A small research group flies instruments under stratospheric balloons in the polar summer. It needs a solar-powered field sensor platform: a gondola that carries radios, an aimed antenna, an aimed camera and ballast. Before each flight it stands outdoors for days of radio and power tests. After landing, students repair it in a teaching workshop with a saw, a drill and a welder, so damaged parts must be easy to remake or buy.

The ballast is steel shot of 0.6 mm, let out on command. It must stay in if power fails. A bought satellite antenna, 430 mm across, has to stand well away from the frame. People work close to the moving loads and need one stop button within reach. The platform is rolled by hand and lifted by the site's fork truck.

This is a middle-priced product: the instruments are worth more than the structure, but the group pays for repairs.

| Need | Target or limit |
|---|---|
| Quantity | 4 a year |
| Dry mass | 375 kg |
| Size, ready to fly | 4.6 x 3.1 x 3.4 m high |
| Ballast | 200 kg, released at 10 kg a minute or more |
| Suspension | four bridle legs, 30 degrees off plumb; 10 g when the parachute opens |
| Aimed loads | two, each with 2 kg to spare; 25 degrees a second; endless turning |
| Antenna elevation | horizon to zenith |
| Camera elevation | straight down to 20 degrees up |
| Satellite antenna | centre at least 1.5 m ahead of the frame |
| Power | 24 V; 60 W on the mean, plus battery heating |
| Weather | rain; down to -55 C |
| Truck forks | 150 x 60 mm, at 810 mm centres |

The designer's answer:

**What the parachute asks**

The opening shock sizes the structure. I estimate 435 kg dry, so with shot the platform weighs 635 kg. At 10 g each bridle leg pulls 635 x 98.1 / (4 x cos 30) = 18.0 kN. A bought M20 swivel eye, rated at 22.6 kN in any direction, takes that, but if only two opposite legs pull, each bears 36.0 kN. So the eyes are M30, rated at 44.1 kN. Their screws need more thread than the 20 mm post cap gives, so a 40 mm boss is welded underneath and tapped with it: 60 mm, two diameters. At 36.0 kN, and with the pull's lean, one gusset under the cap takes about 24 kN. Beside the boss the cap then bears 24,000 x 14 / 6,333 = 53 MPa, against a yield of about 115 where it is welded.

**A square frame with the shot in the middle**

The frame is 1,830 mm square, with 100 x 100 x 4 posts and rails in 6061-T6, TIG-welded. A bolted frame would pack flat, but every joint would need checking after a landing.

The ballast could sit at the back, to balance the satellite antenna. But 200 kg standing 300 mm off centre moves the centre of gravity by 200 x 300 / 635 = 94 mm, and the trim changes as the shot runs out. So the hopper hangs in the middle. The batteries, which stay aboard, help to balance the front from 650 mm behind centre.

Panels on the roof would cover 1.7 of its 4.0 m2, among antennas that shade them. They hang on the front and right sides instead, at 55 degrees.

**Two beams carry the shot**

Hopper and shot, about 218 kg, put 10.7 kN on each deck beam at 10 g. Over 1,730 mm, through three bolts 200 mm apart, that makes 3.9 kN m. A closed 125 x 50 x 3 tube has a section modulus of 31,300 mm3, so it bears 125 MPa; the electronics bring it to about 150, against a yield of 240. The bolt sleeves' welds soften it to 115 only near mid-height, where it bears about 77. An open channel of that size has only 24,600 mm3, and twists under a load on its side.

**Letting shot out, and only then**

At about 4.4 kg a litre, 200 kg fill 45 litres. The hopper is 550 mm square in 4 mm 5052 sheet. Its sides slope at 45 degrees, so the valleys between them fall at 35, steeper than the shot's repose of 20 to 30. Two crossed webs tie opposite sides. A sight glass shows the full load.

A hinged flap would trap grains on its edge. A 2 mm stainless blade slides 0.3 mm under a 32 x 8 slot instead, half a grain away. A strip of sponge round the slot gives way to a caught grain. The shot presses on the slot with only 0.28 m x 4,400 x 9.81 x 242 mm2 = 2.9 N. The solenoid pulls 25 N against a 10 N spring, which shuts the gate when power goes.

**Reaching out with the satellite antenna**

The antenna stands 1,765 mm ahead of the frame on a 75 x 50 x 3 tube. Antenna, radome and stand weigh about 8.5 kg. A plain cantilever would bear 1.5 kN m from them and 0.35 from its own weight at the front rail: 158 MPa on 11,660 mm3. Welded-in bolt sleeves soften the tube there to a yield of about 115, so that fails. A ladder brace therefore runs from near the tip down to the deck rail.

**Four axes, one gearbox**

The camera is the heavier case. Held level out from its tilt axis it asks 4.9 N m, and 2 kg more at 166 mm adds 3.3, so 8.2 in all. A 10:1 planetary on the same motor could lift that, but the load would drive it back, and it would need a brake or current all day. A single-start worm with 62 teeth holds with the power off.

The 1.2 N m stepper gives 1.2 x 62 x 0.34 = 25 N m; I rate the axis at half, 12 N m. At 25 degrees a second the motor turns at 258 rpm. Two 32005 taper rollers carry each output shaft, and angular-contact bearings carry the worm. At 10 g the camera, without its extra load, puts 49 N m on the wheel: 49 / 0.031 = 1.6 kN along the worm.

All four axes share this gearbox. Its two halves are alike, which makes 32 a year from one milling set-up plan. The worm's way is bored through the dowelled pair, so the mesh needs no setting.

**Sun, cold and a stop button**

Four panels of 270 W together feed two charge controllers and two 12 V, 100 Ah batteries in series. I estimate 105 W on the mean of a turn. The loads take 58 W and the heaters 40 at most. Each battery stands in 25 mm of foam on a 20 W mat, which should keep it about 33 K above the frame.

Four stop buttons stand near the deck's edges, one on each side. They are wired in series, so any of them drops the contactor that feeds both mounts and the gate.

**How it is made at four a year**

Nothing here pays for hard tooling. Sections are sawn and drilled, sheet is laser-cut and folded, and the frame is painted after welding. Holes that must line up across welded parts are drilled after welding. Closed tubes get vent holes, and open posts get drains.

Gearbox parts, shafts and worms are milled or turned. Three shells need processes of their own. The radome is vacuum-formed ASA, drafted by 4 degrees, and its 8 mm holes float on 6 mm sleeves as it shrinks in the cold. The dish under it is spun. The aimed antenna's cover is sintered nylon, which lets radio through.

Castors, eyes, panels, batteries, radios, motors, worm wheels, bearings, encoders and slip rings are bought.

**Leads that turn**

Each pan axis has a capsule slip ring in its hollow shaft, so it can turn without end. Tilt leads twist inside a 13 mm bore. Each mount has one M12 plug at its foot. Fixed cables are clipped along roof and deck, and those from the roof run over its edge to the electronics.

**Assembly and repair**

The frame is welded and painted first. Castors and hopper follow, then the roof and its mounts while the bolts can be reached from below. Deck, batteries, electronics, satellite arm and panels go on last. Each electronics case comes off by two screws, most of them from the front. A mount comes off by four bolts and its plug. The battery box's tall front wall carries the leads, so its lid lifts free.

**Check against the brief**

- Quantity: met; no process needs a larger batch.
- Dry mass: missed. About 435 kg against 375; the closed beams and thick hopper cost weight, and I keep them for the 10 g case. A question to the group: can its balloon and parachute take 60 kg more, and what the changes below add?
- Size: met, about 4.1 x 2.7 x 3.1 m at the worst head angle, against 4.6 x 3.1 x 3.4.
- Ballast: 200 kg fits. The rate, about 14 kg a minute, is to be tested. The filler doesn't stop overfilling, so the shot must be weighed in.
- Shut without power: missed in a shock. The spring shuts the gate at rest, but at 10 g along the blade, blade and plunger push with 0.26 kg x 98.1 = 26 N against its 10 N. The gate needs a stiffer spring and a stronger solenoid. That solenoid's plunger will be heavier, so the two must be worked out together, with the spring sized for the new push and not for 26 N. Ice can jam the blade as well, so shock and ice are both to be tested.
- Suspension: to be tested. With the load shared evenly the eyes bear 18.0 of 44.1 kN, and with two opposite legs alone 36.0. The bridle must even them out, but eyes and caps hold if it doesn't; the ears' gussets and welds are still to be worked out. Two legs also squeeze the square roof frame along a diagonal that has no brace. Each wall then sways under 12.7 kN, and without the canopy's help its posts bear about 130 MPa at their welds, against 115. The roof needs diagonal braces before the whole frame is proof-loaded that way too.
- Aimed loads: met in normal running, with 8.2 of 12 N m at 25 degrees a second and endless pan. The camera with its extra 2 kg reaches about 82 N m at 10 g, just over the 80 that I estimate the gears hold, so the flight computer stows both loads over their tilt axes before it cuts the balloon away. A balloon that bursts leaves no time for that, so the camera needs a counterweight or a stronger gearbox, still to be worked out. There is no brake; the worm locks only while friction stays above about 0.05, which vibration has to prove.
- Antenna elevation: missed low to the front. The mount turns from 10 degrees below the horizon to the zenith, but the camera stands in the antenna's view: even level, its barrel reaches 2,793 mm. It must stand lower; how far is to be worked out. At the horizon the head's lower edge is 2,772 mm up, and both fixed antennas end at 2,744. With a post 184 mm longer the rear one would end at 2,928 and hide the horizon behind it. How much they disturb the beam from just below is to be tested.
- Camera elevation: missed at the bottom. The mount turns from straight down to 30 degrees up, but the roof's edge lies 265 mm ahead of the pan axis and hides whatever is steeper than about 75 degrees down, and more to the sides and rear. The camera must move to a bracket ahead of that edge, whose reach and strength at 10 g are to be worked out. Even from there the frame hides the ground to the rear.
- Satellite antenna: met, 1,765 mm against 1,500.
- Power: to be tested. 105 W against 100 with the heaters on is a thin margin, and it doesn't close on flights with long nights.
- Rain and -55 C: missed in the cold, and to be tested in rain. With the frame at -55 C the batteries would sit near -22 C, too cold to charge properly. Their foam must be thicker; by how much is to be worked out.
- Forks: met from the rear only. The pockets are 194 x 94 mm inside, at 810 mm centres, but the front panels cover one of them.
- Stop button: missed in front of the panels and met elsewhere, with one near each edge of the deck; with the rear one alone, people at the front would have to walk round. The front and right buttons stand beside the panels, which reach 735 mm out from the frame, so whoever is in front of a panel has to step aside first. Each panel pair needs a button of its own, in series with the four.
- Rolling by hand: met, on four swivel castors with 250 mm wheels, which bear about 160 of their 400 kg each.
- Repair: partly met. Sawn parts can be remade in the workshop; laser-cut sheet, gearbox parts, radome and dish must be ordered. Drawings and cutting files for these come with each platform, and so do a spare radome and dish, since those two need formers; that raises its price.
- Price: not costed; parts and work must be priced before release.

**Gate and camera come first**

The model that follows has neither the gate's stiffer spring and stronger solenoid nor the camera's lower place ahead of the roof. It also lacks the roof braces, the camera's counterweight or stronger gearbox, the thicker battery foam and the buttons on the panels. It can't be released until it has them all and has passed the tests.

design.py (build123d, millimetres) builds the pieces and their assembly, and ends with product, the parts list, where each made piece names the folder of its shop programs. Its other words: bodies: what moves as one, the first standing still; joins: how the copies of a body hold; joints: a tree, each at 0 in the pose drawn; couples: gears, screws, belts and cables; rolls: how it runs on the floor; cables: drawn only; order: each copy with the way it comes from, and how far; show: about six seconds of the product at work; along: threaded on before the wire is fixed; carries: the load of its use; yearly: how many are made in a year; spec: the ratings, loads, sizes and flows of such a product; drives: what moves each axis; tools: tool points with their payload. Part 1 of 5:

FILE: design.py
"""Solar-powered balloon gondola: a welded frame on castors with two pan-tilt mounts, antennas, an electronics stack and a ballast hopper."""

import math
from functools import cache

from build123d import *


# ---- Threads and stock holes
PITCH = {2.5: 0.45, 3: 0.5, 4: 0.7, 5: 0.8, 6: 1, 8: 1.25, 10: 1.5, 12: 1.5, 16: 1.5, 25: 1.5, 30: 3.5}
CLEAR = {2.5: 2.9, 3: 3.4, 4: 4.5, 5: 5.5, 6: 6.6, 8: 9, 10: 11}
ACROSS_FLATS = {6: 10, 8: 13, 10: 16}
PILOT, PASS = 2.7, 4  # for a 3.5 tapping screw
CLINCH = {4: (5.4, 7.9), 5: (6.4, 8.7)}  # self-clinching nuts: hole, body
RIVETS = {"Deck rivet": (4.8, 5, 5), "Stay rivet": (6.4, 6.6, 8)}  # blind, dome head: body, hole before painting, grip
DECK_RIVET_HOLE, STAY_RIVET_HOLE = [hole for _, hole, _ in RIVETS.values()]
GLANDS = {"Gland": (12, 15, 16.6, 22, 6), "Large gland": (16, 19, 21.2, 25, 9)}  # thread, flats, cap, height, bore
THIN_NUTS = {"Gland nut": (12, 17, 4.5), "Large gland nut": (16, 22, 4.5), "Sight glass nut": (25, 30, 5)}  # thread, flats, height
LEAD_IN = 0.5
CUP_FIT, RING_FIT, SHAFT_FIT = 0.02, 0.01, 0.01  # bearing seats: M7 and K7 under, k5 over

# ---- Frame
FRAME = 1830  # over the posts, both ways
HALF = FRAME / 2
POST, POST_WALL = 100, 4
SPAN = FRAME - 2 * POST
POST_AT = HALF - POST / 2
CASTOR_Z, LOWER_Z, DECK_Z, ROOF_Z = 315, 553, 1235, 2197
FOOT = (330, 250, 15)
CAP_T = 20
POST_LONG = ROOF_Z - CAP_T - CASTOR_Z - FOOT[2]
RAIL = (125, 50, 3)  # channel: web, flange, wall. The side rails and the hopper's beams are closed tubes of this size
BEAM_LONG = FRAME - 2 * RAIL[1]
RAIL_SCREWS = 480  # either side of a rail's middle
LOWER = (50, 50, 4)
UPRIGHT = (40, 40, 2)
UPRIGHTS = [(0, -660), (0, 660), (2, -235), (3, -75)]  # side, place along it
ROOF_BEAM, BATTERY_BEAM = (130, 80, 3), (130, 110, 2.5)  # folded channels, open downward
BEAM_COPE = 12
BEAM_FLOOR_T, SOCKET_WAY = 1, 22  # closes a roof beam against twist, with holes for a socket spanner
ROOF_BEAMS = (-700, 0, 700)
BATTERY_Y, BEARER_Y, BEARER = 650, -620, (40, 40, 3)  # the bearer lies under the deck's seam
EAR, EAR_FACE, EAR_DROP, GUSSET_T = 95, 95, 200, 6
EAR_SETBACK, EAR_STRIP_T = 10, 3
EYE_AT = HALF + 45
EYE_THREAD, EYE_BOSS = 30, (60, 40)  # under each cap: with it the M30 eye has two diameters of thread
EYE_SHANK, EYE_COLLAR, EYE_JOURNAL, EYE_HEAD = CAP_T + EYE_BOSS[1], (60, 3), (36, 12), (43, 9)
POCKET, POCKET_R, POCKET_AT = (200, 100, 3), 10, 405
TIE_EYE = (-880, 1790)  # x, z on the left front post
GUARD_D, GUARD_SPAN, GUARD_HIGH, GUARD_R, GUARD_AT = 12, 200, 52, 24, 145
LUG_T, LUG_R, LUG_OUT, LUG_ROOT = 6, 14, 30, 40
CRUSH = {8: (14, 2.5), 10: (17, 3)}  # sleeves welded in and dressed flush where a bolt crosses a tube
CRUSH_HOLE = {8: 14.2, 10: 17.2}
VENT = 6  # lets a welded hollow breathe
CANOPY, TRIM = (2080, 1930, 1.2), (25, 25, 2)
EYE_WAY = 68  # the eye bolts' collars seat on the post caps
CANOPY_END = 905  # the end trim leaves the rear boom its way
TOP_Z = ROOF_Z + CANOPY[2]
DECK, DECK_NOTCH = (1820, 1820, 2), 100  # cut back round the posts
RIVET_ROW, RIVET_COLUMN, SEAM_RIVETS = (-750, -450, -150, 150, 450, 750), (-780, -480, -160, 160, 480, 780), 10  # along x, along y, off the seam
FLOOR_Z = DECK_Z + DECK[2]
DECK_WAY, DECK_WAY_AT = 40, (620, -560)  # for cables
EARTH_AT = (600, BATTERY_Y)
SHELF, SHELF_Z, SHELF_LEGS = (230, 725, 35, 3), 872, (-730, -305)
SHELF_AT = (HALF - UPRIGHT[0] - SHELF[0] / 2, UPRIGHT[1] - HALF + SHELF[1] / 2)
SHELF_DRAIN = 8  # the legs are open at the top: rain leaves by a hole this high in their inner face
HANGER = (20, 20, 2)  # carries the shelf's inner edge from the front deck beam

# ---- Castors
WHEEL_D, TYRE_W, TYRE_GAP, RIM_D, AXLE_D, TRAIL = 250, 70, 10, 110, 16, 55
CASTOR_PLATE, CASTOR_HOLES = (180, 150, 12), (150, 120)
FORK_T, FORK_IN, FORK_TOP, FORK_W = 6, 162, 274, 110
SWIVEL_D, KINGPIN_D = 110, 40
TRAILS = {(1, -1): 0, (1, 1): 180, (-1, 1): 180, (-1, -1): 180}  # corner: the way its wheels trail

# ---- Hopper
HOPPER, HOPPER_T, HOPPER_TOP, HOPPER_KNEE, OUTLET_Z = 550, 4, 1225, 715, 500
HOPPER_SLOPE = 45
WEB_T, WEB_Z, WEB_PLAY = 2, (540, 780), 0.2  # two crossed webs tie opposite sides; the shot runs under them to the outlet
WEB_WINDOW, WEB_WINDOW_AT = 100, (80, 700)  # the shot levels through these
SIGHT_AT, SIGHT_HOLE = (-135, 772), 25.5  # the fill limit: 200 kg reach the glass's middle, whether heaped or settled
HOPPER_BOLTS, HOPPER_BOLT_Z = (-200, 0, 200), DECK_Z - RAIL[0] / 2  # at the beams' mid-height
PACKER = (450, 40, 3)  # fills the gap at each beam, and is picked from 1 to 5 thick to suit it
HOPPER_BEAM_Y = HOPPER / 2 + PACKER[2] + RAIL[1] / 2
FILLER, FILLER_AT, FILLER_WAY = (80, 2), (0, 200), 82
FILLER_Z = (920, FLOOR_Z + 45)  # the mouth stands clear of the heap that a full load makes under it
FILLER_FLANGE, FILLER_RIVETS = (125, 3), 52
STRAINER, STRAINER_SLOT, FILLER_CAP = (72, 80, 1), 2.5, (25, 3)  # across, deep, wall; skirt, wall
OUTLET, OUTLET_R = (140, 140, 10), 6
ORIFICE, STROKE = (32, 8), 20  # a slot across the blade, for S230 steel shot of 0.6 mm
BLADE_PLAY, BLADE_LAP = 0.3, 11  # the blade lies half a grain under its seat, so no shot passes when it is tilted or shaken
BLADE_W, BLADE_T, BLADE_R, BLADE_EYE, BLADE_TAIL = 48, 2, 4, 4.2, 6
GATE_SEAT, GATE_SEAT_R = (BLADE_W, 24, 3), 6  # silicone sponge: it gives way to a grain that the blade's edge catches
SPILL, SPILL_R, SPILL_AT = (40, 28), 9, (0, -6)  # it reaches past the shut blade's nose, so that stray grains fall clear
VALVE, VALVE_NOSE, VALVE_STEP, VALVE_TAIL_T = (90, 225, 38), 28, 70, 7
VALVE_SCREWS = (78, 60, (0, 15))
SOLENOID, SOLENOID_AXIS, SOLENOID_AT, SOLENOID_HOLES = (60, 90, 60), 30, 160, 50
PLUNGER_D, PLUNGER_DEEP, PLUNGER_TAIL = 20, 55, (6, 12, 2)  # how far it goes in; its tail rod and the collar that stops it
PLUNGER_EYE, GATE_PIN = 59, (4, 20)  # from the solenoid's middle, pulled in; ISO 8752
BLADE_PIN = SOLENOID_AT - PLUNGER_EYE - STROKE

# ---- Outrigger, brace and radome
OUTRIGGER, OUTRIGGER_Y = (75, 50, 3), (-2800, -640)
OUTRIGGER_BOLTS = [(x, -HALF + RAIL[1] / 2) for x in (-20, 20)]
OUTRIGGER_TAIL = (0, ROOF_BEAMS[0])  # bolted again on the first roof beam
BRACE_TOP, BRACE_FOOT = (-2545, TOP_Z + OUTRIGGER[1] / 2), (-HALF - 40, 1160)  # y, z of its bolts
BRACE_LONG = math.dist(BRACE_TOP, BRACE_FOOT)
STRINGER, STRINGER_END = (40, 40, 4), 20
RUNG_D, RUNG_FIRST, RUNG_PITCH, RUNGS = 20, 305, 350, 5
BRACE_BLOCK, STIFFENER_COPE = 65, 6
RADOME_Y, RADOME_Z = -2680, 2450
STUB, STUB_FLANGE = (76, 3), (140, 10)
STUB_BOLTS, STUB_WAY, OUTRIGGER_WAY = (40, 100), 50, 20
DOME_R, DOME_HIGH, DOME_SHOULDER, DOME_ROUND, DOME_DRAFT, DOME_T = 285, 180, 155, 150, 4, 2.7
DISH_FLAT, DISH_RISE, DISH_LIP, DISH_T, DISH_ROUND = 125, 30, 35, 2, 6
DOME_SCREWS, DOME_SCREW_Z = 6, 15
DOME_GAP, DOME_SEAL = 5.5, (8, 10, 23)  # the dome closes in by 1.4 at -55 C; the sponge in the gap: thick when free, wide, over the rim
DOME_HOLE, DOME_SLEEVE, DOME_WASHER = 8, (6, 0.85, 10), (12, 3.85, 1)  # the screws clamp the sleeves, and the dome floats on these
ARRAY_R, ARRAY_TOP_R, ARRAY_HIGH, ARRAY_FEET, ARRAY_LIFT = 215, 120, 120, 105, 35
STEM, STEM_Y = (35, 3, 75), -1445
WHIP = (72, 44, 138)  # foot, tip, height

# ---- Booms
REAR_BOOM, REAR_BOOM_X = (40, 40, 2), (700, 1510)
FRONT_BOOM, FRONT_BOOM_X, FRONT_BOOM_Y = (40, 20, 2), 880, (-1615, -820)
CAP_BOLTS = 60
STAY, STAY_ROOT_Z, STAY_ANGLE, STAY_END = (30, 30, 2), 1600, 47, 15
STAY_FOOT, STAY_RIVETS = (94, 130, 4), (66, 100)
HANGING_WIRE, WIRE_BEADS, WIRE_BEAD = (1035, 935), (1705, 1570), (14, 5.4, 28)  # x, y; z of its two sleeves; across, wall, long
DISC_D, DISC_T, DISC_OUT, FRONT_DISC_Y = 260, 4, 60, -1660
PUCK = (65, 18)
ROOF_PUCK, TABLE_PUCK = (975, -415), (195, 0)

# ---- Roof posts and fixed antennas
POST_FOOT, POST_FOOT_BOLTS = (130, 110, 12), (100, 80)
STAND_Z = TOP_Z + POST_FOOT[2]
CAMERA_AT, CAMERA_Z, CAMERA_POST, PLATE_T = (290, ROOF_BEAMS[0]), 2407, (70, 3), 8
TABLE, TABLE_Z, TABLE_LEG, TABLE_LEGS = (470, 280, 12), 2682, (100, 100, 3), 120
TABLE_FOOT, TABLE_BOLTS = (420, 110, 12), (380, 80)
KNEE, TIE_HOLE_IN = (55, 75), 18
WHITE_AT, WHITE_POST, WHITE_POST_Z, WHITE_OUT = (-400, ROOF_BEAMS[1]), (80, 60, 3), 2660, 105
WHITE_DRAIN = 8  # the post is open at the top: rain leaves by a hole this high in its back, just over the foot's weld
WHITE_Z, WHITE_HIGH = 2346, 398
GREEN_AT, GREEN_POST, GREEN_Z, GREEN_HIGH = (111, ROOF_BEAMS[2]), (60, 60, 3), 2468, 276  # it ends under the aimed antenna's view of the horizon
GREEN_PLATE, GREEN_PLATE_OFF, GREEN_OFF = (230, 140), -28, -51
SLEEVE_D, SLEEVE_T, PLUG_RIM, PLUG_DEEP, GLUE = 135, 3, 5, 10, 0.3
AERIAL_SCREWS, AERIAL_WAY, AERIAL_WAY_AT = 90, 12, (-25, -25)
HELIX = (50, 235, 105, 8)  # former, height, foot, its thickness

# ---- Solar panels
SLOPE, PANEL_OUT, PANEL_Z = 55, 970, 1148  # the large panel's top edge
PAIRS = [(0, -535), (1, 10)]  # side, place along it
LARGE, LARGE_CELLS = (800, 760), (6, 12, 7)  # columns, rows, clipped corner
SMALL, SMALL_CELLS = (555, 420), (4, 3, 13)
PANEL_T, PANEL_GAP, PANEL_LIP, PANEL_BACK, PANEL_MARGIN, CELL_GAP = 30, 5, 10, 26, 21, 2.5
LAMINATE_T, LAMINATE_DOWN, LAMINATE_BED, LAMINATE_LEDGE, FRAME_FOOT = 3, 6, 1.5, 7, 12
CARRIER, CARRIER_AT, CARRIER_LONG, CARRIER_HOLE = (30, 30, 5), 250, 1160, 16
LARGE_SCREWS, SMALL_SCREWS = (14, 746), (65, 355)  # down from a panel's top edge
SMALL_DOWN = LARGE[1] + PANEL_GAP
JUNCTION, JUNCTION_DOWN = (100, 70, 22), 90
PIVOT_DOWN, PIVOT_UNDER = 45, 17
CROSS_BAR, CROSS_SET = (25, 25, 2), 2
STRUT, STRUT_Z, STRUT_END, STRUT_ANGLES = (20, 20, 2), 530, 15, (0, 55)

# ---- Electronics stack
RACK_X, RACK_Y, RACK_T = (-660, 590), (-480, 40), 3
RACK_W, RACK_D = RACK_X[1] - RACK_X[0], RACK_Y[1] - RACK_Y[0] - 2 * RACK_T
RACK_AT = (sum(RACK_X) / 2, sum(RACK_Y) / 2)
PLINTH, PLINTH_AT, PLINTH_BOLT = (220, 55, 800), 520, 32  # height, flange, length
PLINTH_Y = RACK_Y[0] + RACK_T + PLINTH[2] / 2  # the plinths reach the floor's front edge and carry the front wall
SKIRT_Y = -400
RACK_Z = FLOOR_Z + PLINTH[0]
WALL_HIGH, END_HIGH, END_FLANGE = 500, 595, 35
WALL_T, WALL_FLANGE, SKIRT_T = {"front": 3, "rear": 2}, 50, 1.5  # each wall is flanged top and bottom
WALL_Z = RACK_Z + RACK_T + WALL_HIGH / 2
WALL_SCREWS, WALL_SCREW_IN = (25, 250, 475), 20
FOOT_SCREWS, FOOT_SCREW_IN = (-390, -130, 130, 390), 27  # through the floor into a wall's lower flange
FLOOR_WINDOW, FLOOR_WINDOWS = (200, 380, 20), (-340, -110, 120, 440)
REAR_WINDOW, REAR_WINDOWS = (280, 280, 30), [(-410, -45), (90, -45)]  # a hand reaches the cables in the rack
SHADE, SHADE_T, SHADE_SCREW = 80, 1, 40
SHADE_Z = RACK_Z + RACK_T + END_HIGH + 2 * RACK_T
RACK_WAY = 40
WALL_WAYS = [(-20, 1754), (-20, 1505)]
FLOOR_WAY = (300, 0)
ARM, ARM_Z, ARM_OUT, ARM_POST = (80, 40, 2, 980), 1890, (320, 410), 105
BOX_T, LID_EDGE, LID_SCREW = 1.5, 22, 13
LID_SPACER, LID_GASKET = (8, 1.85, 3), 10  # a sealed lid stands off the walls, so that its flat face backs the gasket; the gasket's width
COMPUTER_BOX, COMPUTER_AT = (163, 196, 98), [("front", -521, 1703), ("rear", -400, 1700)]
POWER_BOX, POWER_AT = (180, 310, 98), ("front", -161, 1644)
BOX_WAY, GLAND_WAY, LARGE_GLAND_WAY, GLAND_Z, UPPER_GLAND_Z = 25, 12.5, 16.5, 30, 64
POWER_GLANDS = {  # one for each cable, along the power box's +x wall and out from the rack
    **{use: (-130 + 26 * k, UPPER_GLAND_Z) for k, use in enumerate(("head", "camera", "gate", "bus", "arm"))},
    "front loads": (60, UPPER_GLAND_Z), "stop": (-39, GLAND_Z), "end loads": (92, GLAND_Z), "battery": (120, GLAND_Z),
}
GROMMETS = {  # hole, bore, flange, catch, sheet
    "Box grommet": (BOX_WAY, 19, 31, 31, BOX_T), "Deck grommet": (DECK_WAY, 32, 48, 48, DECK[2]),
    "Rack bush": (RACK_WAY, 37, 45, 41, RACK_T), "Outrigger bush": (OUTRIGGER_WAY, 17.6, 24, 20.7, OUTRIGGER[2]),
}
UNIT_SCREW_IN = 18
UNIT_WELL = (9.5, 8)  # a case on the stack is screwed on from the front, down two wells: across, and the foot under them
LID_SCREW_IN = 9
# Bought cases: width, height, depth, fins, sockets on the lid
UNITS = {
    "Modem": (157, 126, 100, 0, [(40, -25), (-40, -25)]),
    "Relay unit": (100, 240, 45, 0, [(x, y) for x in (-28, 28) for y in (-75, 0, 75)] + [(0, -37), (0, 37), (0, 0)]),
    "Pressure unit": (180, 126, 100, 0, [(40, -20)]),
    "Terminal unit": (230, 95, 45, 0, [(x, 0) for x in (-81, -27, 27, 81)]),
    "Converter": (200, 95, 60, 9, [(-60, -28), (60, -28)]),
    "Navigation receiver": (104, 130, 100, 0, [(x, y) for x in (-25, 25) for y in (-35, 35)] + [(0, 0)]),
    "Transponder": (206, 156, 100, 0, [(-65, -55), (65, -55)]),
    "Transmitter": (100, 108, 100, 6, [(-25, -35), (25, -35)]),
    "Transceiver": (160, 175, 65, 0, [(x, y) for x in (-45, 45) for y in (-45, 45)]),
    "Stop station": (72, 80, 60, 0, []),
    "Computer": (120, 150, 70, 7, []),
    "Fuse block": (130, 100, 45, 0, []),
    "Contactor": (60, 80, 70, 0, []),
    "Charge controller": (130, 190, 175, 7, []),
    "Panel breaker": (90, 110, 95, 0, []),
    "Patch box": (185, 100, 86, 0, []),
    "Junction box": (100, 90, 82, 0, [(0, 0), (-28, 0), (28, 0)]),
    "Battery switch": (120, 130, 85, 0, []),
    "Beacon": (150, 70, 70, 0, []),
}
# Sockets in one side: the way that it faces, and their places along it
SIDE_SOCKETS = {
    "Charge controller": ((-1, 0), (-45, 45)), "Panel breaker": ((-1, 0), (-36, -12, 12, 36)), "Patch box": ((0, 1), (-50, 0, 50)),
    "Junction box": ((-1, 0), (-26, 0, 26)), "Battery switch": ((-1, 0), (-42, -14, 14, 42)), "Transmitter": ((0, -1), (0,)),
}
SPARE_SOCKET = ("Relay unit-2", 8)
FIN_DEEP, FIN_FREE = 12, 40
WALL_UNITS = [
    ("Modem", "front", -541, 1536), ("Relay unit", "front", -345, 1640), ("Pressure unit", "front", 108, 1891),
    ("Terminal unit", "front", 85, 1672), ("Converter", "front", 125, 1555), ("Navigation receiver", "front", 274, 1688),
    ("Transponder", "front", 483, 1808), ("Transmitter", "front", 335, 1560), ("Transceiver", "front", 485, 1610),
    ("Transmitter", "rear", 120, 1700),
]
END_UNIT = ("Relay unit", 0, 1690)
STOP_AT, SWITCH_AT = (250, 760), (790, 490)  # the stop is at the rear edge, in easy reach
SIDE_STOPS = [(840, -700), (270, -810), (-840, -700)]  # right, front and left, beside the panels
DECK_UNITS = [("Patch box", 560, -750), ("Junction box", 790, 210), ("Battery switch", *SWITCH_AT), ("Beacon", -650, -760), *[("Stop station", *at) for at in [STOP_AT, *SIDE_STOPS]]]
SHELF_UNITS = [("Charge controller", 35, 230), ("Charge controller", 35, 20), ("Panel breaker", -40, -190)]
POWER_UNITS = [("Fuse block", 0, 90), ("Contactor", -40, -8)]
STACK_CASES = {"Computer", *[unit[0] for unit in WALL_UNITS + POWER_UNITS]}
RELAY_BOARD, RELAY_BOARD_AT = (116, 86), (-22, -105)
RELAY_TERMINALS = {"head": -25, "camera": -9, "gate": 4, "bus": 21}  # along its +x edge
RELAY_INLETS = {"rail": -25, "coil": -3, "arm": 30}  # along its +y edge
PATCH_SOCKETS = [(x, z) for x in (-63, -21, 21, 63) for z in (26, 60)]
SOCKET_D, SOCKET_DEEP, PLUG_D, PLUG_LONG = 14, 8, 22, 26
BATTERY, BATTERY_X = (306, 168, 220), (-687, -120)  # 12 V 100 Ah
BATTERY_ROOM = (346, BATTERY[1], 32)  # inside the lining, and over the battery
PAD_T, PAD_NOTCH, PAD_HOLE = 25, (34, 40), 20  # rigid closed-cell foam on all six sides; its ways for a lead and for a nut
CHOCK = (70, 180, (BATTERY_ROOM[0] - BATTERY[0]) / 2)  # either side of each rod
HEATER = (300, BATTERY[1], 1.5)
BATTERY_Z = BOX_T + PAD_T + HEATER[2]
LINING_TOP = BATTERY_Z + BATTERY[2] + BATTERY_ROOM[2]
BATTERY_BOX = (BATTERY_ROOM[0] + 2 * (PAD_T + BOX_T), BATTERY_ROOM[1] + 2 * (PAD_T + BOX_T), 140)
BATTERY_TOP = LINING_TOP + PAD_T + BOX_T
BATTERY_WAY_Z, HEATER_WAY_Z = BATTERY_Z + BATTERY[2] + 14, BATTERY_Z - HEATER[2] / 2
BATTERY_BOLTS, ROD_LONG, ROD_OVER = 160, 290, 15
CLAMP_BAR = (25, 10, 344)
TERMINAL_AT, TERMINAL = (120, -55), (18, 22)
TERMINAL_FUSE, BATTERY_LID_PLAY = (26, 44, 28), 0.5
CLIP_PAD = (38, 13, 1)
CLIPS = {"Small cable clip": (6, 4), "Large cable clip": (9, 6)}  # the thickest cable, and the height of its middle

# ---- Worm gearbox, the same for all four axes. Its z is the output shaft, and the worm lies along y
MODULE, TEETH, CENTRES = 1, 62, 40  # a standard self-locking set
TOOTH_TURN = 360 / TEETH
LEAD = math.pi * MODULE
WORM_PITCH_D = 2 * CENTRES - MODULE * TEETH
LEAD_ANGLE = math.degrees(math.atan(MODULE / WORM_PITCH_D))
PRESSURE_ANGLE, BACKLASH = 20, 0.04
WHEEL_W, WHEEL_HUB, HUB_PLAY = 12, 30, 0.1  # the hub stays under the cages of the 32005s
WHEEL_OUTSIDE, HOB_OVER = 65.5, 4  # the hob's radius is larger than the worm's, which crowns the teeth
TAPER = (25, 47, 15, 11.5)  # 32005: bore, outside, width, outer ring
TAPER_AT, TAPER_SHOULDER = 12, 41
SEAL, SEAL_SHOULDER = (30, 47, 7), 40  # DIN 3760
NUT, NUT_SLOT = (38, 7), (5, 2)  # DIN 981 KM5, M25 x 1.5
TAB_WASHER, TAB_SLOT = (32, 42, 1.25), (6, 10.25)  # DIN 5406 MB5: ring, over the tabs, thickness; the shaft's slot and its floor
KEY, KEY_DEEP, KEY_HUB = (8, 7, 18), 4, 3.3  # DIN 6885 A
CASE_X, CASE_HALF, CASE_T, CASE_R = (-69, 38), 36, 29, 3
CAVITY, WORM_WAY = (67, 8), 32  # the worm's way is bored H7 through both halves at once, and locates both holders
CASE_SCREWS = [(30, -28), (30, 28), (-62, -10), (-62, 10)]
CASE_SINK = (9.5, 5)
DOWELS, DOWEL, DOWEL_DEEP = [(22, -31), (22, 31)], (4, 12), 7  # m6 in H7, shut in between the halves
WORM_BEARING, WORM_BEARING_AT = (10, 26, 8), 24  # 7000 A, angular contact, the two face to face; the inner ring is pressed on
RING_PLAY = 0.02  # its outer ring slides into the holder, in retaining compound, so no press works through the balls
WORM_THREAD, WORM_NECK, WORM_STUB, WORM_END = 11, 14, 8, 40
COUPLING, COUPLING_HUB, COUPLING_SCREW = (19, 22), 7, (6, -2)  # Oldham, with clamping hubs; where their screws seat
COUPLING_AT = WORM_END - COUPLING_HUB
HOLDER, MOTOR_HOLDER_T, HOLDER_BORE, KEY_WAY = (56, 6), 27, 22, 5  # the way for the key of the coupling's clamp
HOLDER_SPIGOT, HOLDER_REACH = WORM_WAY - 0.02, CASE_HALF - WORM_BEARING_AT
SHIM = (20, 26, 0.3)  # DIN 988, picked to take up the worm's end play
MOTOR, MOTOR_HOLES, MOTOR_PILOT, MOTOR_FLANGE = (56.4, 56), 47.14, (38.1, 1.6), 5  # NEMA 23
MOTOR_SHAFT, MOTOR_FLAT = (6.35, 21), (5.85, 15)  # NEMA 23
MOTOR_AT, HOLDER_PILOT = CASE_HALF + MOTOR_HOLDER_T, (38.15, 2)
SIDE_T, RUN_GAP = 8, 1
FLANGE, FLANGE_PCD, FLANGE_PILOT = (56, 7), 44, (30, 3)
FLANGE_AT = CASE_T + SIDE_T + RUN_GAP + FLANGE[1]
SHAFT_BORE, SHAFT_NOSE, SHAFT_END, SHAFT_THREAD = 13, 20, 45, (25, 36)
ENCODER, ENCODER_Z, ENCODER_LEGS, ENCODER_TOP, ENCODER_TAP = (46, 31, 6), 37, 29, 46.5, 9
BRIDGE, BRIDGE_HOLE = (70, 14, 2), 6
SLIP_RING = (12.9, 26, 5.9, 6)  # capsule, its length, rotor, its length

# ---- Pan-tilt mount. Its origin is on the pan axis, under the turning body
BASE, BASE_BOLTS = (112, 112, 10), 90
NECK, NECK_BORE, NECK_TOP = (70, 57), 56, 8
SOCKET_Z, SOCKET_FLAT, SOCKET_THREAD = 26, (33, 26), 16
SOCKET, ANGLE_PLUG = (4, 15, 9), (8.5, 26, 29)  # M12 A: flange, tail, bore's depth; thread, to the bend, arm
BODY_Z = BASE[2] + NECK[1] + FLANGE[1] + RUN_GAP
BODY_W, BODY_Y, BODY_HIGH, BODY_R, HOOD_T = 216, (-50, 121), 130, 12, 1.5
GASKET_T, GASKET_GAP, HOOD_SPACER = 3, 2, 5  # closed-cell foam, free and squeezed; a spacer on each screw sets the gap
BODY_SLOPE = ((38, BODY_HIGH), (BODY_Y[1], 84))
TILT_Z = 90
CHEEK_SCREWS = (-36, 110)
HOOD_SCREWS = [(BODY_Y[0], 32), (BODY_Y[0], 100), (BODY_Y[1], 45)]
HEM_SCREWS = 70  # in the floor's edges
BREATHER_Z, BREATHER_HOLE = 72, 8
IDLER_BEARING, IDLER_SHOULDER = (10, 22, 6), 18  # 6900
IDLER_PLAY, IDLER_FLOAT = 0.02, 1  # the pin slides into the bearing, greased, and pulls out by hand to free the bracket
IDLER, IDLER_SPIGOT, IDLER_NECK, IDLER_SCREWS = (40, 4), 16, 13, 28
BRACKET_T, BRACKET_W, BRACKET_UP, BRACKET_R = 6, 70, 72, 9
BRACKET_IN = BODY_W / 2 + RUN_GAP + FLANGE[1]
BRACKET_TOP = BRACKET_UP + BRACKET_T
LOAD_SCREWS = {"camera": (40, 44), "head": (160, 44)}
BOARD, BOARD_AT, BOARD_T, BOARD_R, BOARD_HOLE_IN, STANDOFF = (120, 62), (26, 45), 1.6, 2, 5, 6
BOARD_PLUGS = {"load": -44, "supply": -27, "pan encoder": -10, "tilt encoder": 7, "tilt motor": 26, "pan motor": 43}  # along its top edge
HEAD_PAN, HEAD_TILT, HEAD_RANGE = 0, 58, (0, 100)  # tilt: forward from the zenith
CAMERA_PAN, CAMERA_TILT, CAMERA_RANGE = 7, 14, (-30, 90)  # tilt: down from level
TILT_STOPS, STOP_UP, STOP_SLEEVE = (-33, 103), 40, (12, 2.8, 13)  # the bracket's leg meets a sleeve there, so far from the axis

# ---- Antenna head and camera
HEAD, HEAD_OFF, HEAD_WALL, HEAD_R, HEAD_EDGE, HEAD_PLATE_T = (330, 180, 100), 15, 2.5, 24, 12, 3
HEAD_SCREWS = [(x, y) for x in (-130, 0, 130) for y in (-81, 81)]
HEAD_BOSS, HEAD_WAY = (11, 16), (144, -HEAD_OFF)
RADIO = (220, 120, 55)
GROUND_PLANE, PATCH, PATCH_PITCH, FEED_W, PATCH_T, PATCH_LIFT = (300, 150, 1.5), 58, (140, 84), 5, 0.8, 6
FEED_AT = -32.5  # a quarter wave off the middle at 2.3 GHz, so that all four patches add
PILLAR, FEED_HOLE, JACK_HOLE, RADIO_JACK = 25, 1.5, 6.5, (30, 9)  # the pillars make room for the feed's plug; the radio's jack: up its end, long
SMA, SMA_FLATS, SMA_NUT = (6.35, 25.4 / 36), 8, 2  # 1/4-36 UNS, IEC 61169-15
FEED_JACK, SMA_PLUG = (11, 1.3), (4.5, 11.5, 15)  # thread, pin; thread, to the bend, arm
BARREL, BARREL_Y, BARREL_Z = (110, 3), (-180, 240), 166
CRADLE_W, CRADLE_T = 70, 12
WINDOW_AT, WINDOW_RING, GLASS = 40, (78, 12), (90, 4)
BARREL_GLUE = 0.4  # each ring is turned this much under the bore of its own tube
REAR_RING, CAP_SCREW_R = (84, 14, 10), 49  # bore, flange, spigot
BARREL_CAP, CAP_PLAY, CAP_GLAND, CAP_VENT = (5, 5), 0.2, (0, -34), (0, 34)
O_RING, O_GROOVE = (84, 2), (89.4, 1.6)  # a face seal, squeezed by a fifth; the rebate that it lies in
CAMERA, LENS, CAMERA_SCREWS = (52, 52, 190), (62, 150), 36

LOW = (Align.CENTER, Align.CENTER, Align.MIN)
X, Y, Z = Vector(1, 0, 0), Vector(0, 1, 0), Vector(0, 0, 1)


# ---- Features and stock that many pieces share
def sin(degrees):
    return math.sin(math.radians(degrees))


def cos(degrees):
    return math.cos(math.radians(degrees))


def tan(degrees):
    return math.tan(math.radians(degrees))


def grid(across, along, at=(0, 0)):
    return [(at[0] + i * across / 2, at[1] + j * along / 2) for i in (-1, 1) for j in (-1, 1)]


def pair(along, at=(0, 0)):
    return [(at[0], at[1] + j * along / 2) for j in (-1, 1)]


def ring(radius, count, first=0):
    return [(radius * cos(first + 360 * k / count), radius * sin(first + 360 * k / count)) for k in range(count)]


def shifted(spots, by):
    return [(x + by[0], y + by[1]) for x, y in spots]


def level(spots, z):
    return [(x, y, z) for x, y in spots]


def aim(origin, z_dir=Z, x_dir=None):
    return Plane(origin=Vector(origin), x_dir=x_dir, z_dir=z_dir).location


def holes(d, spots, deep, way=Z):
    """Holes that enter at spots and run along way."""
    with Locations(*[aim(spot, way) for spot in spots]):
        Cylinder(d / 2, deep, align=LOW, mode=Mode.SUBTRACT)


def tapped(d, spots, deep, way=Z):
    """Blind tapped holes; the drill goes three pitches on."""
    holes(d, spots, deep, way)
    holes(d - PITCH[d], spots, deep + 3 * PITCH[d], way)


def turned(*outline):
    """A round body about z, from its half section (radius, z)."""
    with BuildSketch(Plane.XZ) as section:
        with BuildLine():
            Polyline(*outline, close=True)
        make_face()
    revolve(section.sketch, Axis.Z)


def slab(w, h, t, r=0, z=0):
    with BuildSketch(Plane.XY.offset(z)) as outline:
        RectangleRounded(w, h, r) if r else Rectangle(w, h)
    extrude(outline.sketch, t)


def box_tube(w, h, wall, long, r=0):
    with BuildSketch() as section:
        if r:
            RectangleRounded(w, h, r)
            RectangleRounded(w - 2 * wall, h - 2 * wall, r - wall, mode=Mode.SUBTRACT)
        else:
            Rectangle(w, h)
            Rectangle(w - 2 * wall, h - 2 * wall, mode=Mode.SUBTRACT)
    extrude(section.sketch, long)


def round_tube(d, wall, long):
    with BuildSketch() as section:
        Circle(d / 2)
        Circle(d / 2 - wall, mode=Mode.SUBTRACT)
    extrude(section.sketch, long)


def angle_bar(w, h, wall, long):
    with BuildSketch() as section:
        Polygon((0, 0), (w, 0), (w, wall), (wall, wall), (wall, h), (0, h), align=None)
    extrude(section.sketch, long)


def channel_bar(w, h, wall, long):
    with BuildSketch() as section:
        Rectangle(w, h, align=(Align.CENTER, Align.MIN))
        with Locations((0, wall)):
            Rectangle(w - 2 * wall, h, align=(Align.CENTER, Align.MIN), mode=Mode.SUBTRACT)
    extrude(section.sketch, long)


def mitre(at, angle):
    """Saws a bar off at z = at; the cut rises with x."""
    split(bisect_by=Plane(origin=(0, 0, at), z_dir=(-sin(angle), 0, cos(angle))), keep=Keep.BOTTOM)


def folded(plane, path, t, r):
    """The section of a sheet that lies left of path, with an inside radius r at each corner."""
    path = [Vector(p) for p in path]
    left = [Z.cross(b - a).normalized() for a, b in zip(path, path[1:])]
    back = [p + (a + b) * (t / (1 + a.dot(b))) for p, a, b in zip(path, [left[0], *left], [*left, left[-1]])]
    with BuildSketch(plane) as section:
        with BuildLine():
            Polyline(*path, *back[::-1], close=True)
        make_face()
        for outer, inner, a, b in zip(path[1:], back[1:], left, left[1:]):
            if a.cross(b).Z < 0:
                outer, inner = inner, outer
            fillet(section.vertices().sort_by_distance(inner)[0], r)
            fillet(section.vertices().sort_by_distance(outer)[0], r + t)
    return section.sketch


def bend_r(t):
    """The inside radius that 5052-H32 takes."""
    return t if t < 3 else 1.5 * t


def tray(w, h, t, x_high, y_high, front_high=None):
    """A sheet on z = 0, w by h outside, with its edges at +-x and +-y folded up; the one at -y may have a height of its own."""
    corner = t + bend_r(t)
    x_flat, y_flat = w / 2 - corner * bool(x_high), h / 2 - corner * bool(y_high)
    slab(2 * x_flat, 2 * y_flat, t)
    for plane, half, near, high, run in ((Plane.XZ, w / 2, x_high, x_high, y_flat), (Plane.YZ, h / 2, front_high or y_high, y_high, x_flat)):
        if high:
            extrude(folded(plane, [(-half, near), (-half, 0), (half, 0), (half, high)], t, bend_r(t)), run, both=True)


def open_channel(w, deep, t, long, top=0):
    """A folded channel along x, open downward."""
    path = [(w / 2, top - deep), (w / 2, top), (-w / 2, top), (-w / 2, top - deep)]
    extrude(folded(Plane.YZ, path, t, bend_r(t)), long / 2, both=True)


def plate(w, h, t, r, *drilled):
    """A flat plate; drilled: (diameter, spots) for each size of hole."""
    with BuildPart() as part:
        slab(w, h, t, r)
        for d, spots in drilled:
            holes(d, spots, t)
    return part.part


def cut_tube(section, long, *drilled):
    """A length of round or box tube along z; drilled: (diameter, spots, depth, way)."""
    with BuildPart() as part:
        (round_tube if len(section) == 2 else box_tube)(*section, long)
        for hole in drilled:
            holes(*hole)
    return part.part


# ---- Frame: TIG-welded aluminium, painted after welding. The holes for roof, deck and rack are drilled after welding, through the sheets
@cache
def make_corner_post():
    return cut_tube((POST, POST, POST_WALL), POST_LONG)


@cache
def make_stay_post():
    """The right front post, which carries the foot of the boom's stay."""
    spots = [(x, -POST / 2, z) for x, z in grid(*STAY_RIVETS, (0, STAY_ROOT_Z - CASTOR_Z - FOOT[2]))]
    return cut_tube((POST, POST, POST_WALL), POST_LONG, (STAY_RIVET_HOLE, spots, POST_WALL, Y))


@cache
def make_stay_foot():
    return plate(*STAY_FOOT, 6, (STAY_RIVET_HOLE, grid(*STAY_RIVETS)))


def rail(*drilled):
    with BuildPart() as part:
        channel_bar(*RAIL, SPAN)
        for d, offsets in drilled:
            holes(d, [(RAIL[0] / 2, RAIL[1] / 2, SPAN / 2 + along) for along in offsets], RAIL[2], -X)
    return part.part


@cache
def make_deck_rail():
    return rail((DECK_RIVET_HOLE, RIVET_ROW))


def underside_vent(section, long):
    """In the middle of a level tube that is welded shut at both ends; x is up"""
    return VENT, [(-section[0] / 2, 0, long / 2)], section[2], X


@cache
def make_side_rail():
    spots = [(RAIL[0] / 2, 0, SPAN / 2 + along) for along in RIVET_COLUMN]
    return cut_tube(RAIL, SPAN, (DECK_RIVET_HOLE, spots, RAIL[2], -X), underside_vent(RAIL, SPAN))


@cache
def make_drilled_rail():
    return rail((CLEAR[6], (-RAIL_SCREWS, RAIL_SCREWS)))


@cache
def make_front_top_rail():
    return rail((CLEAR[6], (-RAIL_SCREWS, RAIL_SCREWS)), (CLEAR[8], [x for x, _ in OUTRIGGER_BOLTS]))


@cache
def make_lower_rail():
    with BuildPart() as part:
        angle_bar(*LOWER, SPAN)
    return part.part


ROOF_BOLTS = {
    "camera": grid(*POST_FOOT_BOLTS, CAMERA_AT), "white": grid(*POST_FOOT_BOLTS, WHITE_AT),
    "green": grid(*POST_FOOT_BOLTS, GREEN_AT), "table": grid(*TABLE_BOLTS), "outrigger": pair(POST_FOOT_BOLTS[1], OUTRIGGER_TAIL),
}
BEAM_HOLES = [spot for x in sorted({x for spots in ROOF_BOLTS.values() for x, _ in spots}) for spot in pair(POST_FOOT_BOLTS[1], (x, 0))]
RACK_BOLTS = grid(2 * (PLINTH_AT + PLINTH_BOLT), 2 * HOPPER_BEAM_Y)
HOLD_DOWNS = [(x + way * BATTERY_BOLTS, BATTERY_Y) for x in BATTERY_X for way in (-1, 1)]


@cache
def make_roof_beam():
    """The web ends at the rails' flanges, and the legs run on into the rails. All three are drilled alike."""
    with BuildPart() as part:
        open_channel(*ROOF_BEAM, FRAME - 2 * RAIL[2])
        with Locations(*[(way * (HALF - RAIL[1] / 2), 0, 0) for way in (-1, 1)]):
            Box(RAIL[1], ROOF_BEAM[0], 2 * BEAM_COPE, mode=Mode.SUBTRACT)
        holes(CLEAR[8], BEAM_HOLES, ROOF_BEAM[2], -Z)
    return part.part


@cache
def make_beam_floor():
    return plate(BEAM_LONG, ROOF_BEAM[0] - ROOF_BEAM[2], BEAM_FLOOR_T, 0, (SOCKET_WAY, BEAM_HOLES))


@cache
def make_deck_beam():
    """Carries hopper and rack, with 150 MPa at the 10 g of a parachute's opening. x is up."""
    high, wide, wall = RAIL
    along = lambda x, y, places: [(x, y, BEAM_LONG / 2 + place) for place in places]
    rack = sorted({x for x, _ in RACK_BOLTS})
    with BuildPart() as part:
        box_tube(*RAIL, BEAM_LONG)
        holes(CRUSH_HOLE[8], along(0, wide / 2, HOPPER_BOLTS), wide, -Y)
        holes(CLEAR[8], along(high / 2, 0, rack), wall, -X)
        holes(SOCKET_WAY, along(-high / 2, 0, rack), wall, X)
        holes(DECK_RIVET_HOLE, along(high / 2, 0, RIVET_ROW), wall, -X)
    return part.part


@cache
def make_deck_bearer():
    """x is up."""
    spots = [(BEARER[0] / 2, way * SEAM_RIVETS, BEAM_LONG / 2 + along) for way in (-1, 1) for along in RIVET_ROW]
    return cut_tube(BEARER, BEAM_LONG, (DECK_RIVET_HOLE, spots, BEARER[2], -X), underside_vent(BEARER, BEAM_LONG))


@cache
def make_battery_beam():
    with BuildPart() as part:
        open_channel(*BATTERY_BEAM, BEAM_LONG)
        holes(CLEAR[8], [(x, 0) for x, _ in HOLD_DOWNS], BATTERY_BEAM[2], -Z)
        holes(CLEAR[6], [(EARTH_AT[0], 0)], BATTERY_BEAM[2], -Z)
    return part.part


@cache
def make_post_cap():
    """Covers post and ear, and takes an M30 swivel eye. x runs out from the post's middle."""
    with BuildPart() as part:
        with BuildSketch():
            with Locations((EAR / 2, 0)):
                Rectangle(POST + EAR, POST)
        extrude(amount=CAP_T)
        holes(EYE_THREAD, [(EYE_AT - POST_AT, 0)], CAP_T)
        holes(8, pair(CAP_BOLTS, (FRONT_BOOM_X - POST_AT, 0)), CAP_T)
    return part.part


@cache
def make_cap_boss():
    """Welded under the cap, and tapped in line with it."""
    with BuildPart() as part:
        Cylinder(EYE_BOSS[0] / 2, EYE_BOSS[1], align=LOW)
        holes(EYE_THREAD, [(0, 0)], EYE_BOSS[1])
    return part.part


@cache
def make_gusset():
    with BuildPart() as part:
        with BuildSketch():
            Polygon((0, 0), (0, -EAR_DROP), (EAR, -EAR_FACE), (EAR, 0), align=None)
        extrude(amount=GUSSET_T)
    return part.part


@cache
def make_ear_strip():
    """Closes the ear between its gussets, and leaves a drain at the post."""
    out, fall = EAR - EAR_SETBACK, (EAR_DROP - EAR_FACE) / EAR
    knee = EAR_FACE - EAR_SETBACK / 3
    with BuildPart() as part:
        path = [(VENT, -knee - (out - VENT) * fall), (out, -knee), (out, 0)]
        extrude(folded(Plane.XZ, path, EAR_STRIP_T, bend_r(EAR_STRIP_T)), POST / 2 - GUSSET_T, both=True)
    return part.part


@cache
def make_foot_plate():
    return plate(*FOOT, 12, (CLEAR[10], grid(*CASTOR_HOLES)), (CAP_T, [(0, 0)]))


@cache
def make_foot_guard():
    half = GUARD_SPAN / 2
    with BuildPart() as part:
        with BuildLine(Plane.YZ):
            FilletPolyline((-half, 0), (-half, GUARD_HIGH), (half, GUARD_HIGH), (half, 0), radius=GUARD_R)
        with BuildSketch():
            with Locations((0, -half)):
                Circle(GUARD_D / 2)
        sweep()
    return part.part


@cache
def make_fork_pocket():
    with BuildPart() as part:
        box_tube(*POCKET, FRAME, POCKET_R)
    return part.part


UPRIGHT_LONG, BEARER_LONG = DECK_Z - RAIL[0] - LOWER_Z, SPAN / 2 - UPRIGHTS[1][1] - UPRIGHT[0] / 2


def stand_tube(long):
    return cut_tube(UPRIGHT, long, (VENT, [(0, UPRIGHT[1] / 2, UPRIGHT[0])], UPRIGHT[2], -Y))


@cache
def make_upright():
    return stand_tube(UPRIGHT_LONG)


@cache
def make_shelf_leg():
    return cut_tube(UPRIGHT, SHELF_Z - LOWER_Z, (VENT, [(-UPRIGHT[0] / 2, 0, SHELF_DRAIN)], UPRIGHT[2], X))


@cache
def make_shelf_bearer():
    return stand_tube(BEARER_LONG)


HANGER_LONG = DECK_Z - RAIL[0] - SHELF_Z + SHELF[2]


@cache
def make_shelf_hanger():
    return cut_tube(HANGER, HANGER_LONG)


def unit_screws(name, at=(0, 0)):
    return pair(UNITS[name][1] - 2 * UNIT_SCREW_IN, at)


@cache
def make_shelf():
    """Drawn as folded: its top is z = 0, and it is fitted turned over about y. It is notched round the post, and its front flange lies on the bearer."""
    w, long, edge, t = SHELF
    notch = POST - UPRIGHT[0]
    with BuildPart() as part:
        tray(w, long, t, edge, edge)
        with Locations((-w / 2, -long / 2)):
            Box(2 * notch, 2 * notch, edge, align=LOW, mode=Mode.SUBTRACT)
        holes(CLEAR[5], [spot for name, x, y in SHELF_UNITS for spot in unit_screws(name, (-x, y))], t)
    return part.part


def lug(eye, root):
    """A plate whose edge on x = 0 is welded on, with an M8 eye."""
    with BuildPart() as part:
        with BuildSketch():
            with BuildLine():
                nose = CenterArc(eye, LUG_R, -90, 150)
                Polyline(nose @ 1, (0, root[1]), (0, root[0]), nose @ 0)
            make_face()
            with Locations(eye):
                Circle(CLEAR[8] / 2, mode=Mode.SUBTRACT)
        extrude(amount=LUG_T)
    return part.part


PIVOT_OUT = PANEL_OUT + PIVOT_DOWN * cos(SLOPE) - (PANEL_T + PIVOT_UNDER) * sin(SLOPE)
PIVOT_Z = PANEL_Z - PIVOT_DOWN * sin(SLOPE) - (PANEL_T + PIVOT_UNDER) * cos(SLOPE)


@cache
def make_pivot_lug():
    rail_foot = DECK_Z - RAIL[0] - PIVOT_Z
    return lug((PIVOT_OUT - HALF, 0), (0, rail_foot + LUG_ROOT))


@cache
def make_strut_lug():
    return lug((LUG_OUT, 0), (-LUG_ROOT / 2, LUG_ROOT / 2))


@cache
def make_brace_block():
    return cut_tube(OUTRIGGER, BRACE_BLOCK, (CRUSH_HOLE[10], [(-OUTRIGGER[0] / 2, 0, -BRACE_FOOT[0] - HALF)], OUTRIGGER[0], X))


@cache
def make_rail_stiffener():
    """Fills the front deck rail behind a side wall of the brace block: at 10 g the web bears 30 MPa and the flanges 75"""
    high, wide, wall = RAIL
    with BuildPart() as part:
        with BuildSketch() as outline:
            Rectangle(wide - wall, high - 2 * wall, align=(Align.MIN, Align.CENTER))
            chamfer(outline.vertices().group_by(Axis.X)[0], STIFFENER_COPE)
        extrude(amount=GUSSET_T)
    return part.part


EYES = grid(2 * EYE_AT, 2 * POST_AT)
RAIL_SPOTS = grid(2 * RAIL_SCREWS, FRAME - RAIL[1]), grid(FRAME - RAIL[1], 2 * RAIL_SCREWS)
BOOM_BOLTS = pair(CAP_BOLTS, (FRONT_BOOM_X, -POST_AT))


def canopy(way):
    """Half of the roof. The seam lies on the middle beam"""
    long, wide, t = CANOPY
    bolts = [spot for spots in ROOF_BOLTS.values() for spot in spots] + OUTRIGGER_BOLTS + BOOM_BOLTS
    with BuildPart() as part:
        with Locations((0, way * wide / 4)):
            Box(long, wide / 2, t, align=LOW)
        for d, spots in ((EYE_WAY, EYES), (CLEAR[8], bolts), (CLEAR[6], RAIL_SPOTS[0] + RAIL_SPOTS[1]), (CLEAR[5], [ROOF_PUCK])):
            holes(d, spots, t)
    return part.part

@cache
def make_front_canopy():
    return canopy(-1)


@cache
def make_rear_canopy():
    return canopy(1)


@cache
def make_canopy_edge():
    with BuildPart() as part:
        angle_bar(*TRIM, CANOPY[0])
    return part.part


@cache
def make_canopy_end():
    with BuildPart() as part:
        angle_bar(*TRIM, CANOPY_END)
    return part.part


RAIL_AT = HALF - RAIL[1] / 2
DECK_RIVETS = [(x, y) for y in (-RAIL_AT, BEARER_Y - SEAM_RIVETS, BEARER_Y + SEAM_RIVETS, -HOPPER_BEAM_Y, HOPPER_BEAM_Y, RAIL_AT) for x in RIVET_ROW]
DECK_RIVETS += [(x, y) for x in (-RAIL_AT, RAIL_AT) for y in RIVET_COLUMN]
FILLER_SPOTS = ring(FILLER_RIVETS, 4, 45)


def deck(way):
    """The deck's rear or front sheet, from the seam on the bearer to the rail."""
    wide, long, t = DECK
    screws = [spot for name, x, y in DECK_UNITS for spot in unit_screws(name, (x, y))]
    rivets = DECK_RIVETS + shifted(FILLER_SPOTS, FILLER_AT)
    with BuildPart() as part:
        with BuildSketch():
            with Locations((0, (BEARER_Y + way * long / 2) / 2)):
                Rectangle(wide, long / 2 - way * BEARER_Y)
            with Locations(*grid(wide, long)):
                RectangleRounded(2 * DECK_NOTCH, 2 * DECK_NOTCH, 5, mode=Mode.SUBTRACT)
        extrude(amount=t)
        for d, spots in ((DECK_RIVET_HOLE, rivets), (CLEAR[5], screws), (CLEAR[6], [EARTH_AT]), (CLEAR[8], RACK_BOLTS + HOLD_DOWNS), (FILLER_WAY, [FILLER_AT]), (DECK_WAY, [DECK_WAY_AT])):
            holes(d, spots, t)
    return part.part


@cache
def make_deck_plate():
    return deck(1)


@cache
def make_front_deck_plate():
    return deck(-1)


# ---- Hopper and gate
def hopper_side(*drilled):
    """The four sides meet corner to corner, and are welded through. Tied by the webs, the seams bear 37 MPa with 200 kg at 10 g."""
    t, fall = HOPPER_T, HOPPER_KNEE - OUTLET_Z
    half, inside = HOPPER / 2, HOPPER / 2 - HOPPER_T
    run, corner = fall / tan(HOPPER_SLOPE), (t + bend_r(t)) * tan((90 - HOPPER_SLOPE) / 2)
    slant = Plane(origin=(0, -half + run, OUTLET_Z), x_dir=X, z_dir=(0, sin(HOPPER_SLOPE), cos(HOPPER_SLOPE)))
    flat = fall / sin(HOPPER_SLOPE) - corner
    low = half - run - t * sin(HOPPER_SLOPE)
    high = low + flat * cos(HOPPER_SLOPE)
    with BuildPart() as part:
        extrude(folded(Plane.YZ, [(-half, HOPPER_TOP), (-half, HOPPER_KNEE), (-half + run, OUTLET_Z)], t, bend_r(t)), high, both=True)
        with Locations((0, -half + t / 2, HOPPER_KNEE + 2 * t)):
            Box(2 * inside, t, HOPPER_TOP - HOPPER_KNEE - 2 * t, align=LOW)
        for way in (-1, 1):
            with BuildSketch(slant):
                Polygon((way * low, 0), (way * high, -flat), (way * half, -flat), (way * half, 0), align=None)
            extrude(amount=t, both=True, mode=Mode.SUBTRACT)
        for d, spots in ((CLEAR[8], [(x, HOPPER_BOLT_Z) for x in HOPPER_BOLTS]), *drilled):
            holes(d, [(x, -half, z) for x, z in spots], t, Y)
    return part.part


@cache
def make_hopper_side():
    return hopper_side()


@cache
def make_sight_side():
    """The hopper's left side, which takes the sight glass."""
    return hopper_side((SIGHT_HOLE, [SIGHT_AT]))


def hopper_web(slot_from):
    """y is the height over the floor. It is slotted half way, for the web that crosses it."""
    (foot, top), inside = WEB_Z, HOPPER / 2 - HOPPER_T
    knee = HOPPER_KNEE + HOPPER_T * tan((90 - HOPPER_SLOPE) / 2)
    low = inside - (knee - foot) / tan(HOPPER_SLOPE)
    with BuildPart() as part:
        with BuildSketch() as outline:
            Polygon((low, foot), (inside, knee), (inside, top), (-inside, top), (-inside, knee), (-low, foot), align=None)
            fillet(outline.vertices().group_by(Axis.Y)[1], bend_r(HOPPER_T))
            with Locations((0, slot_from)):
                Rectangle(WEB_T + WEB_PLAY, top - foot, mode=Mode.SUBTRACT)
        extrude(amount=WEB_T)
        holes(WEB_WINDOW, [(way * WEB_WINDOW_AT[0], WEB_WINDOW_AT[1]) for way in (-1, 1)], WEB_T)
    return part.part


@cache
def make_hopper_web():
    return hopper_web(WEB_Z[1])


@cache
def make_cross_web():
    return hopper_web(WEB_Z[0])


@cache
def make_hopper_packer():
    return plate(*PACKER, 5, (CLEAR[8], [(x, 0) for x in HOPPER_BOLTS]))


@cache
def make_filler_tube():
    return cut_tube(FILLER, FILLER_Z[1] - FILLER_Z[0])


@cache
def make_filler_flange():
    d, t = FILLER_FLANGE
    with BuildPart() as part:
        Cylinder(d / 2, t, align=LOW)
        holes(FILLER[0] + 0.4, [(0, 0)], t)
        holes(DECK_RIVET_HOLE, FILLER_SPOTS, t)
    return part.part


@cache
def make_outlet_plate():
    """The gate's seat lies flush in its underside."""
    with BuildPart() as part:
        slab(*OUTLET, OUTLET_R)
        with BuildSketch():
            RectangleRounded(*GATE_SEAT[:2], GATE_SEAT_R)
        extrude(amount=GATE_SEAT[2], mode=Mode.SUBTRACT)
        with BuildSketch():
            SlotOverall(*ORIFICE)
        extrude(amount=OUTLET[2], mode=Mode.SUBTRACT)
        holes(5, grid(*VALVE_SCREWS), OUTLET[2])
    return part.part


@cache
def make_gate_seat():
    with BuildPart() as part:
        with BuildSketch():
            RectangleRounded(*GATE_SEAT[:2], GATE_SEAT_R)
            SlotOverall(*ORIFICE, mode=Mode.SUBTRACT)
        extrude(amount=GATE_SEAT[2])
    return part.part


@cache
def make_valve_body():
    """Its top is z = 0. The blade runs in a groove that is open at both ends, on a ledge either side of the spill way; the solenoid stands on the tail."""
    w, long, t = VALVE
    with BuildPart() as part:
        with Locations((0, long / 2 - VALVE_NOSE, -t)):
            Box(w, long, t, align=LOW)
        with Locations((0, VALVE_STEP + long / 2, VALVE_TAIL_T - t)):
            Box(w, long, t, align=LOW, mode=Mode.SUBTRACT)
        with BuildSketch():
            with Locations(SPILL_AT):
                RectangleRounded(*SPILL, SPILL_R)
        extrude(amount=-t, mode=Mode.SUBTRACT)
        with Locations((0, long / 2 - VALVE_NOSE, -BLADE_T - BLADE_PLAY)):
            Box(BLADE_W + BLADE_PLAY, long, t, align=LOW, mode=Mode.SUBTRACT)
        holes(CLEAR[5], grid(*VALVE_SCREWS) + pair(SOLENOID_HOLES, (0, SOLENOID_AT)), t, -Z)
    return part.part


@cache
def make_gate_blade():
    nose, tail = -ORIFICE[1] / 2 - BLADE_LAP, BLADE_PIN + BLADE_TAIL
    with BuildPart() as part:
        with BuildSketch():
            with Locations((0, (nose + tail) / 2)):
                RectangleRounded(BLADE_W, tail - nose, BLADE_R)
        extrude(amount=BLADE_T)
        holes(BLADE_EYE, [(0, BLADE_PIN)], BLADE_T)
    return part.part


# ---- Outrigger and radome
OUTRIGGER_SLEEVES = OUTRIGGER_BOLTS + ROOF_BOLTS["outrigger"] + grid(*STUB_BOLTS, (0, RADOME_Y)) + [(0, STEM_Y)]


@cache
def make_outrigger_sleeve():
    """Also for the deck beams."""
    return cut_tube(CRUSH[8], OUTRIGGER[1])


@cache
def make_brace_sleeve():
    return cut_tube(CRUSH[10], OUTRIGGER[0])


@cache
def make_outrigger():
    """z runs forward from its inner end, and y is up."""
    w, h, wall = OUTRIGGER
    upright = lambda spots: [(x, h / 2, OUTRIGGER_Y[1] - y) for x, y in spots]
    with BuildPart() as part:
        box_tube(w, h, wall, OUTRIGGER_Y[1] - OUTRIGGER_Y[0])
        holes(CRUSH_HOLE[8], upright(OUTRIGGER_SLEEVES), h, -Y)
        holes(OUTRIGGER_WAY, upright([(0, RADOME_Y)]), h, -Y)
        holes(CRUSH_HOLE[10], [(-w / 2, 0, OUTRIGGER_Y[1] - BRACE_TOP[0])], w, X)
    return part.part


@cache
def make_stringer():
    with BuildPart() as part:
        angle_bar(*STRINGER, BRACE_LONG + 2 * STRINGER_END)
        holes(CLEAR[10], [(0, STRINGER[1] / 2, STRINGER_END + along) for along in (0, BRACE_LONG)], STRINGER[2], X)
    return part.part


@cache
def make_rung():
    with BuildPart() as part:
        Cylinder(RUNG_D / 2, OUTRIGGER[0], align=LOW)
    return part.part


STUB_Z = TOP_Z + OUTRIGGER[1]
STUB_LONG = RADOME_Z - STUB_Z - 2 * STUB_FLANGE[1]


@cache
def make_stub_tube():
    return cut_tube(STUB, STUB_LONG)


@cache
def make_stub_flange():
    d, t = STUB_FLANGE
    with BuildPart() as part:
        Cylinder(d / 2, t, align=LOW)
        holes(STUB_WAY, [(0, 0)], t)
        holes(8, grid(*STUB_BOLTS), t)
    return part.part


def dome_body(wall):
    """The dome's outside, or what lies wall inside it; the rim is on z = 0."""
    shoulder = DOME_R - DOME_SHOULDER * tan(DOME_DRAFT)
    rise = DOME_HIGH - DOME_SHOULDER
    crown = (shoulder**2 + rise**2) / (2 * rise)
    with BuildPart() as part:
        with BuildSketch(Plane.XZ) as section:
            rim = DOME_R - wall / cos(DOME_DRAFT)
            Polygon((0, 0), (rim, 0), (rim - 2 * DOME_HIGH * tan(DOME_DRAFT), 2 * DOME_HIGH), (0, 2 * DOME_HIGH), align=None)
            with Locations((0, DOME_HIGH - crown)):
                Circle(crown - wall, mode=Mode.INTERSECT)
            fillet(section.vertices().sort_by_distance((shoulder, DOME_SHOULDER, 0))[0], DOME_ROUND - wall)
        revolve(axis=Axis.Z)
    return part.part


def rim_screws(z):
    """Where the dome's screws meet its outside, and the way out from there."""
    out = DOME_R - DOME_SCREW_Z * tan(DOME_DRAFT)
    return [(Vector(x * out, y * out, z + DOME_SCREW_Z), Vector(x * cos(DOME_DRAFT), y * cos(DOME_DRAFT), sin(DOME_DRAFT))) for x, y in ring(1, DOME_SCREWS)]


@cache
def make_dome():
    """Vacuum-formed."""
    outside, inside = dome_body(0), dome_body(DOME_T)
    with BuildPart() as part:
        add(outside)
        add(inside, mode=Mode.SUBTRACT)
        for spot, out in rim_screws(0):
            holes(DOME_HOLE, [spot + out], 2 * DOME_T, -out)
    return part.part


DISH_R = DOME_R - (DOME_T + DOME_GAP) / cos(DOME_DRAFT)
DISH_PATH = [(0, 0), (DISH_FLAT, 0), (DISH_R, DISH_RISE), (DISH_R - DISH_LIP * tan(DOME_DRAFT), DISH_RISE + DISH_LIP)]
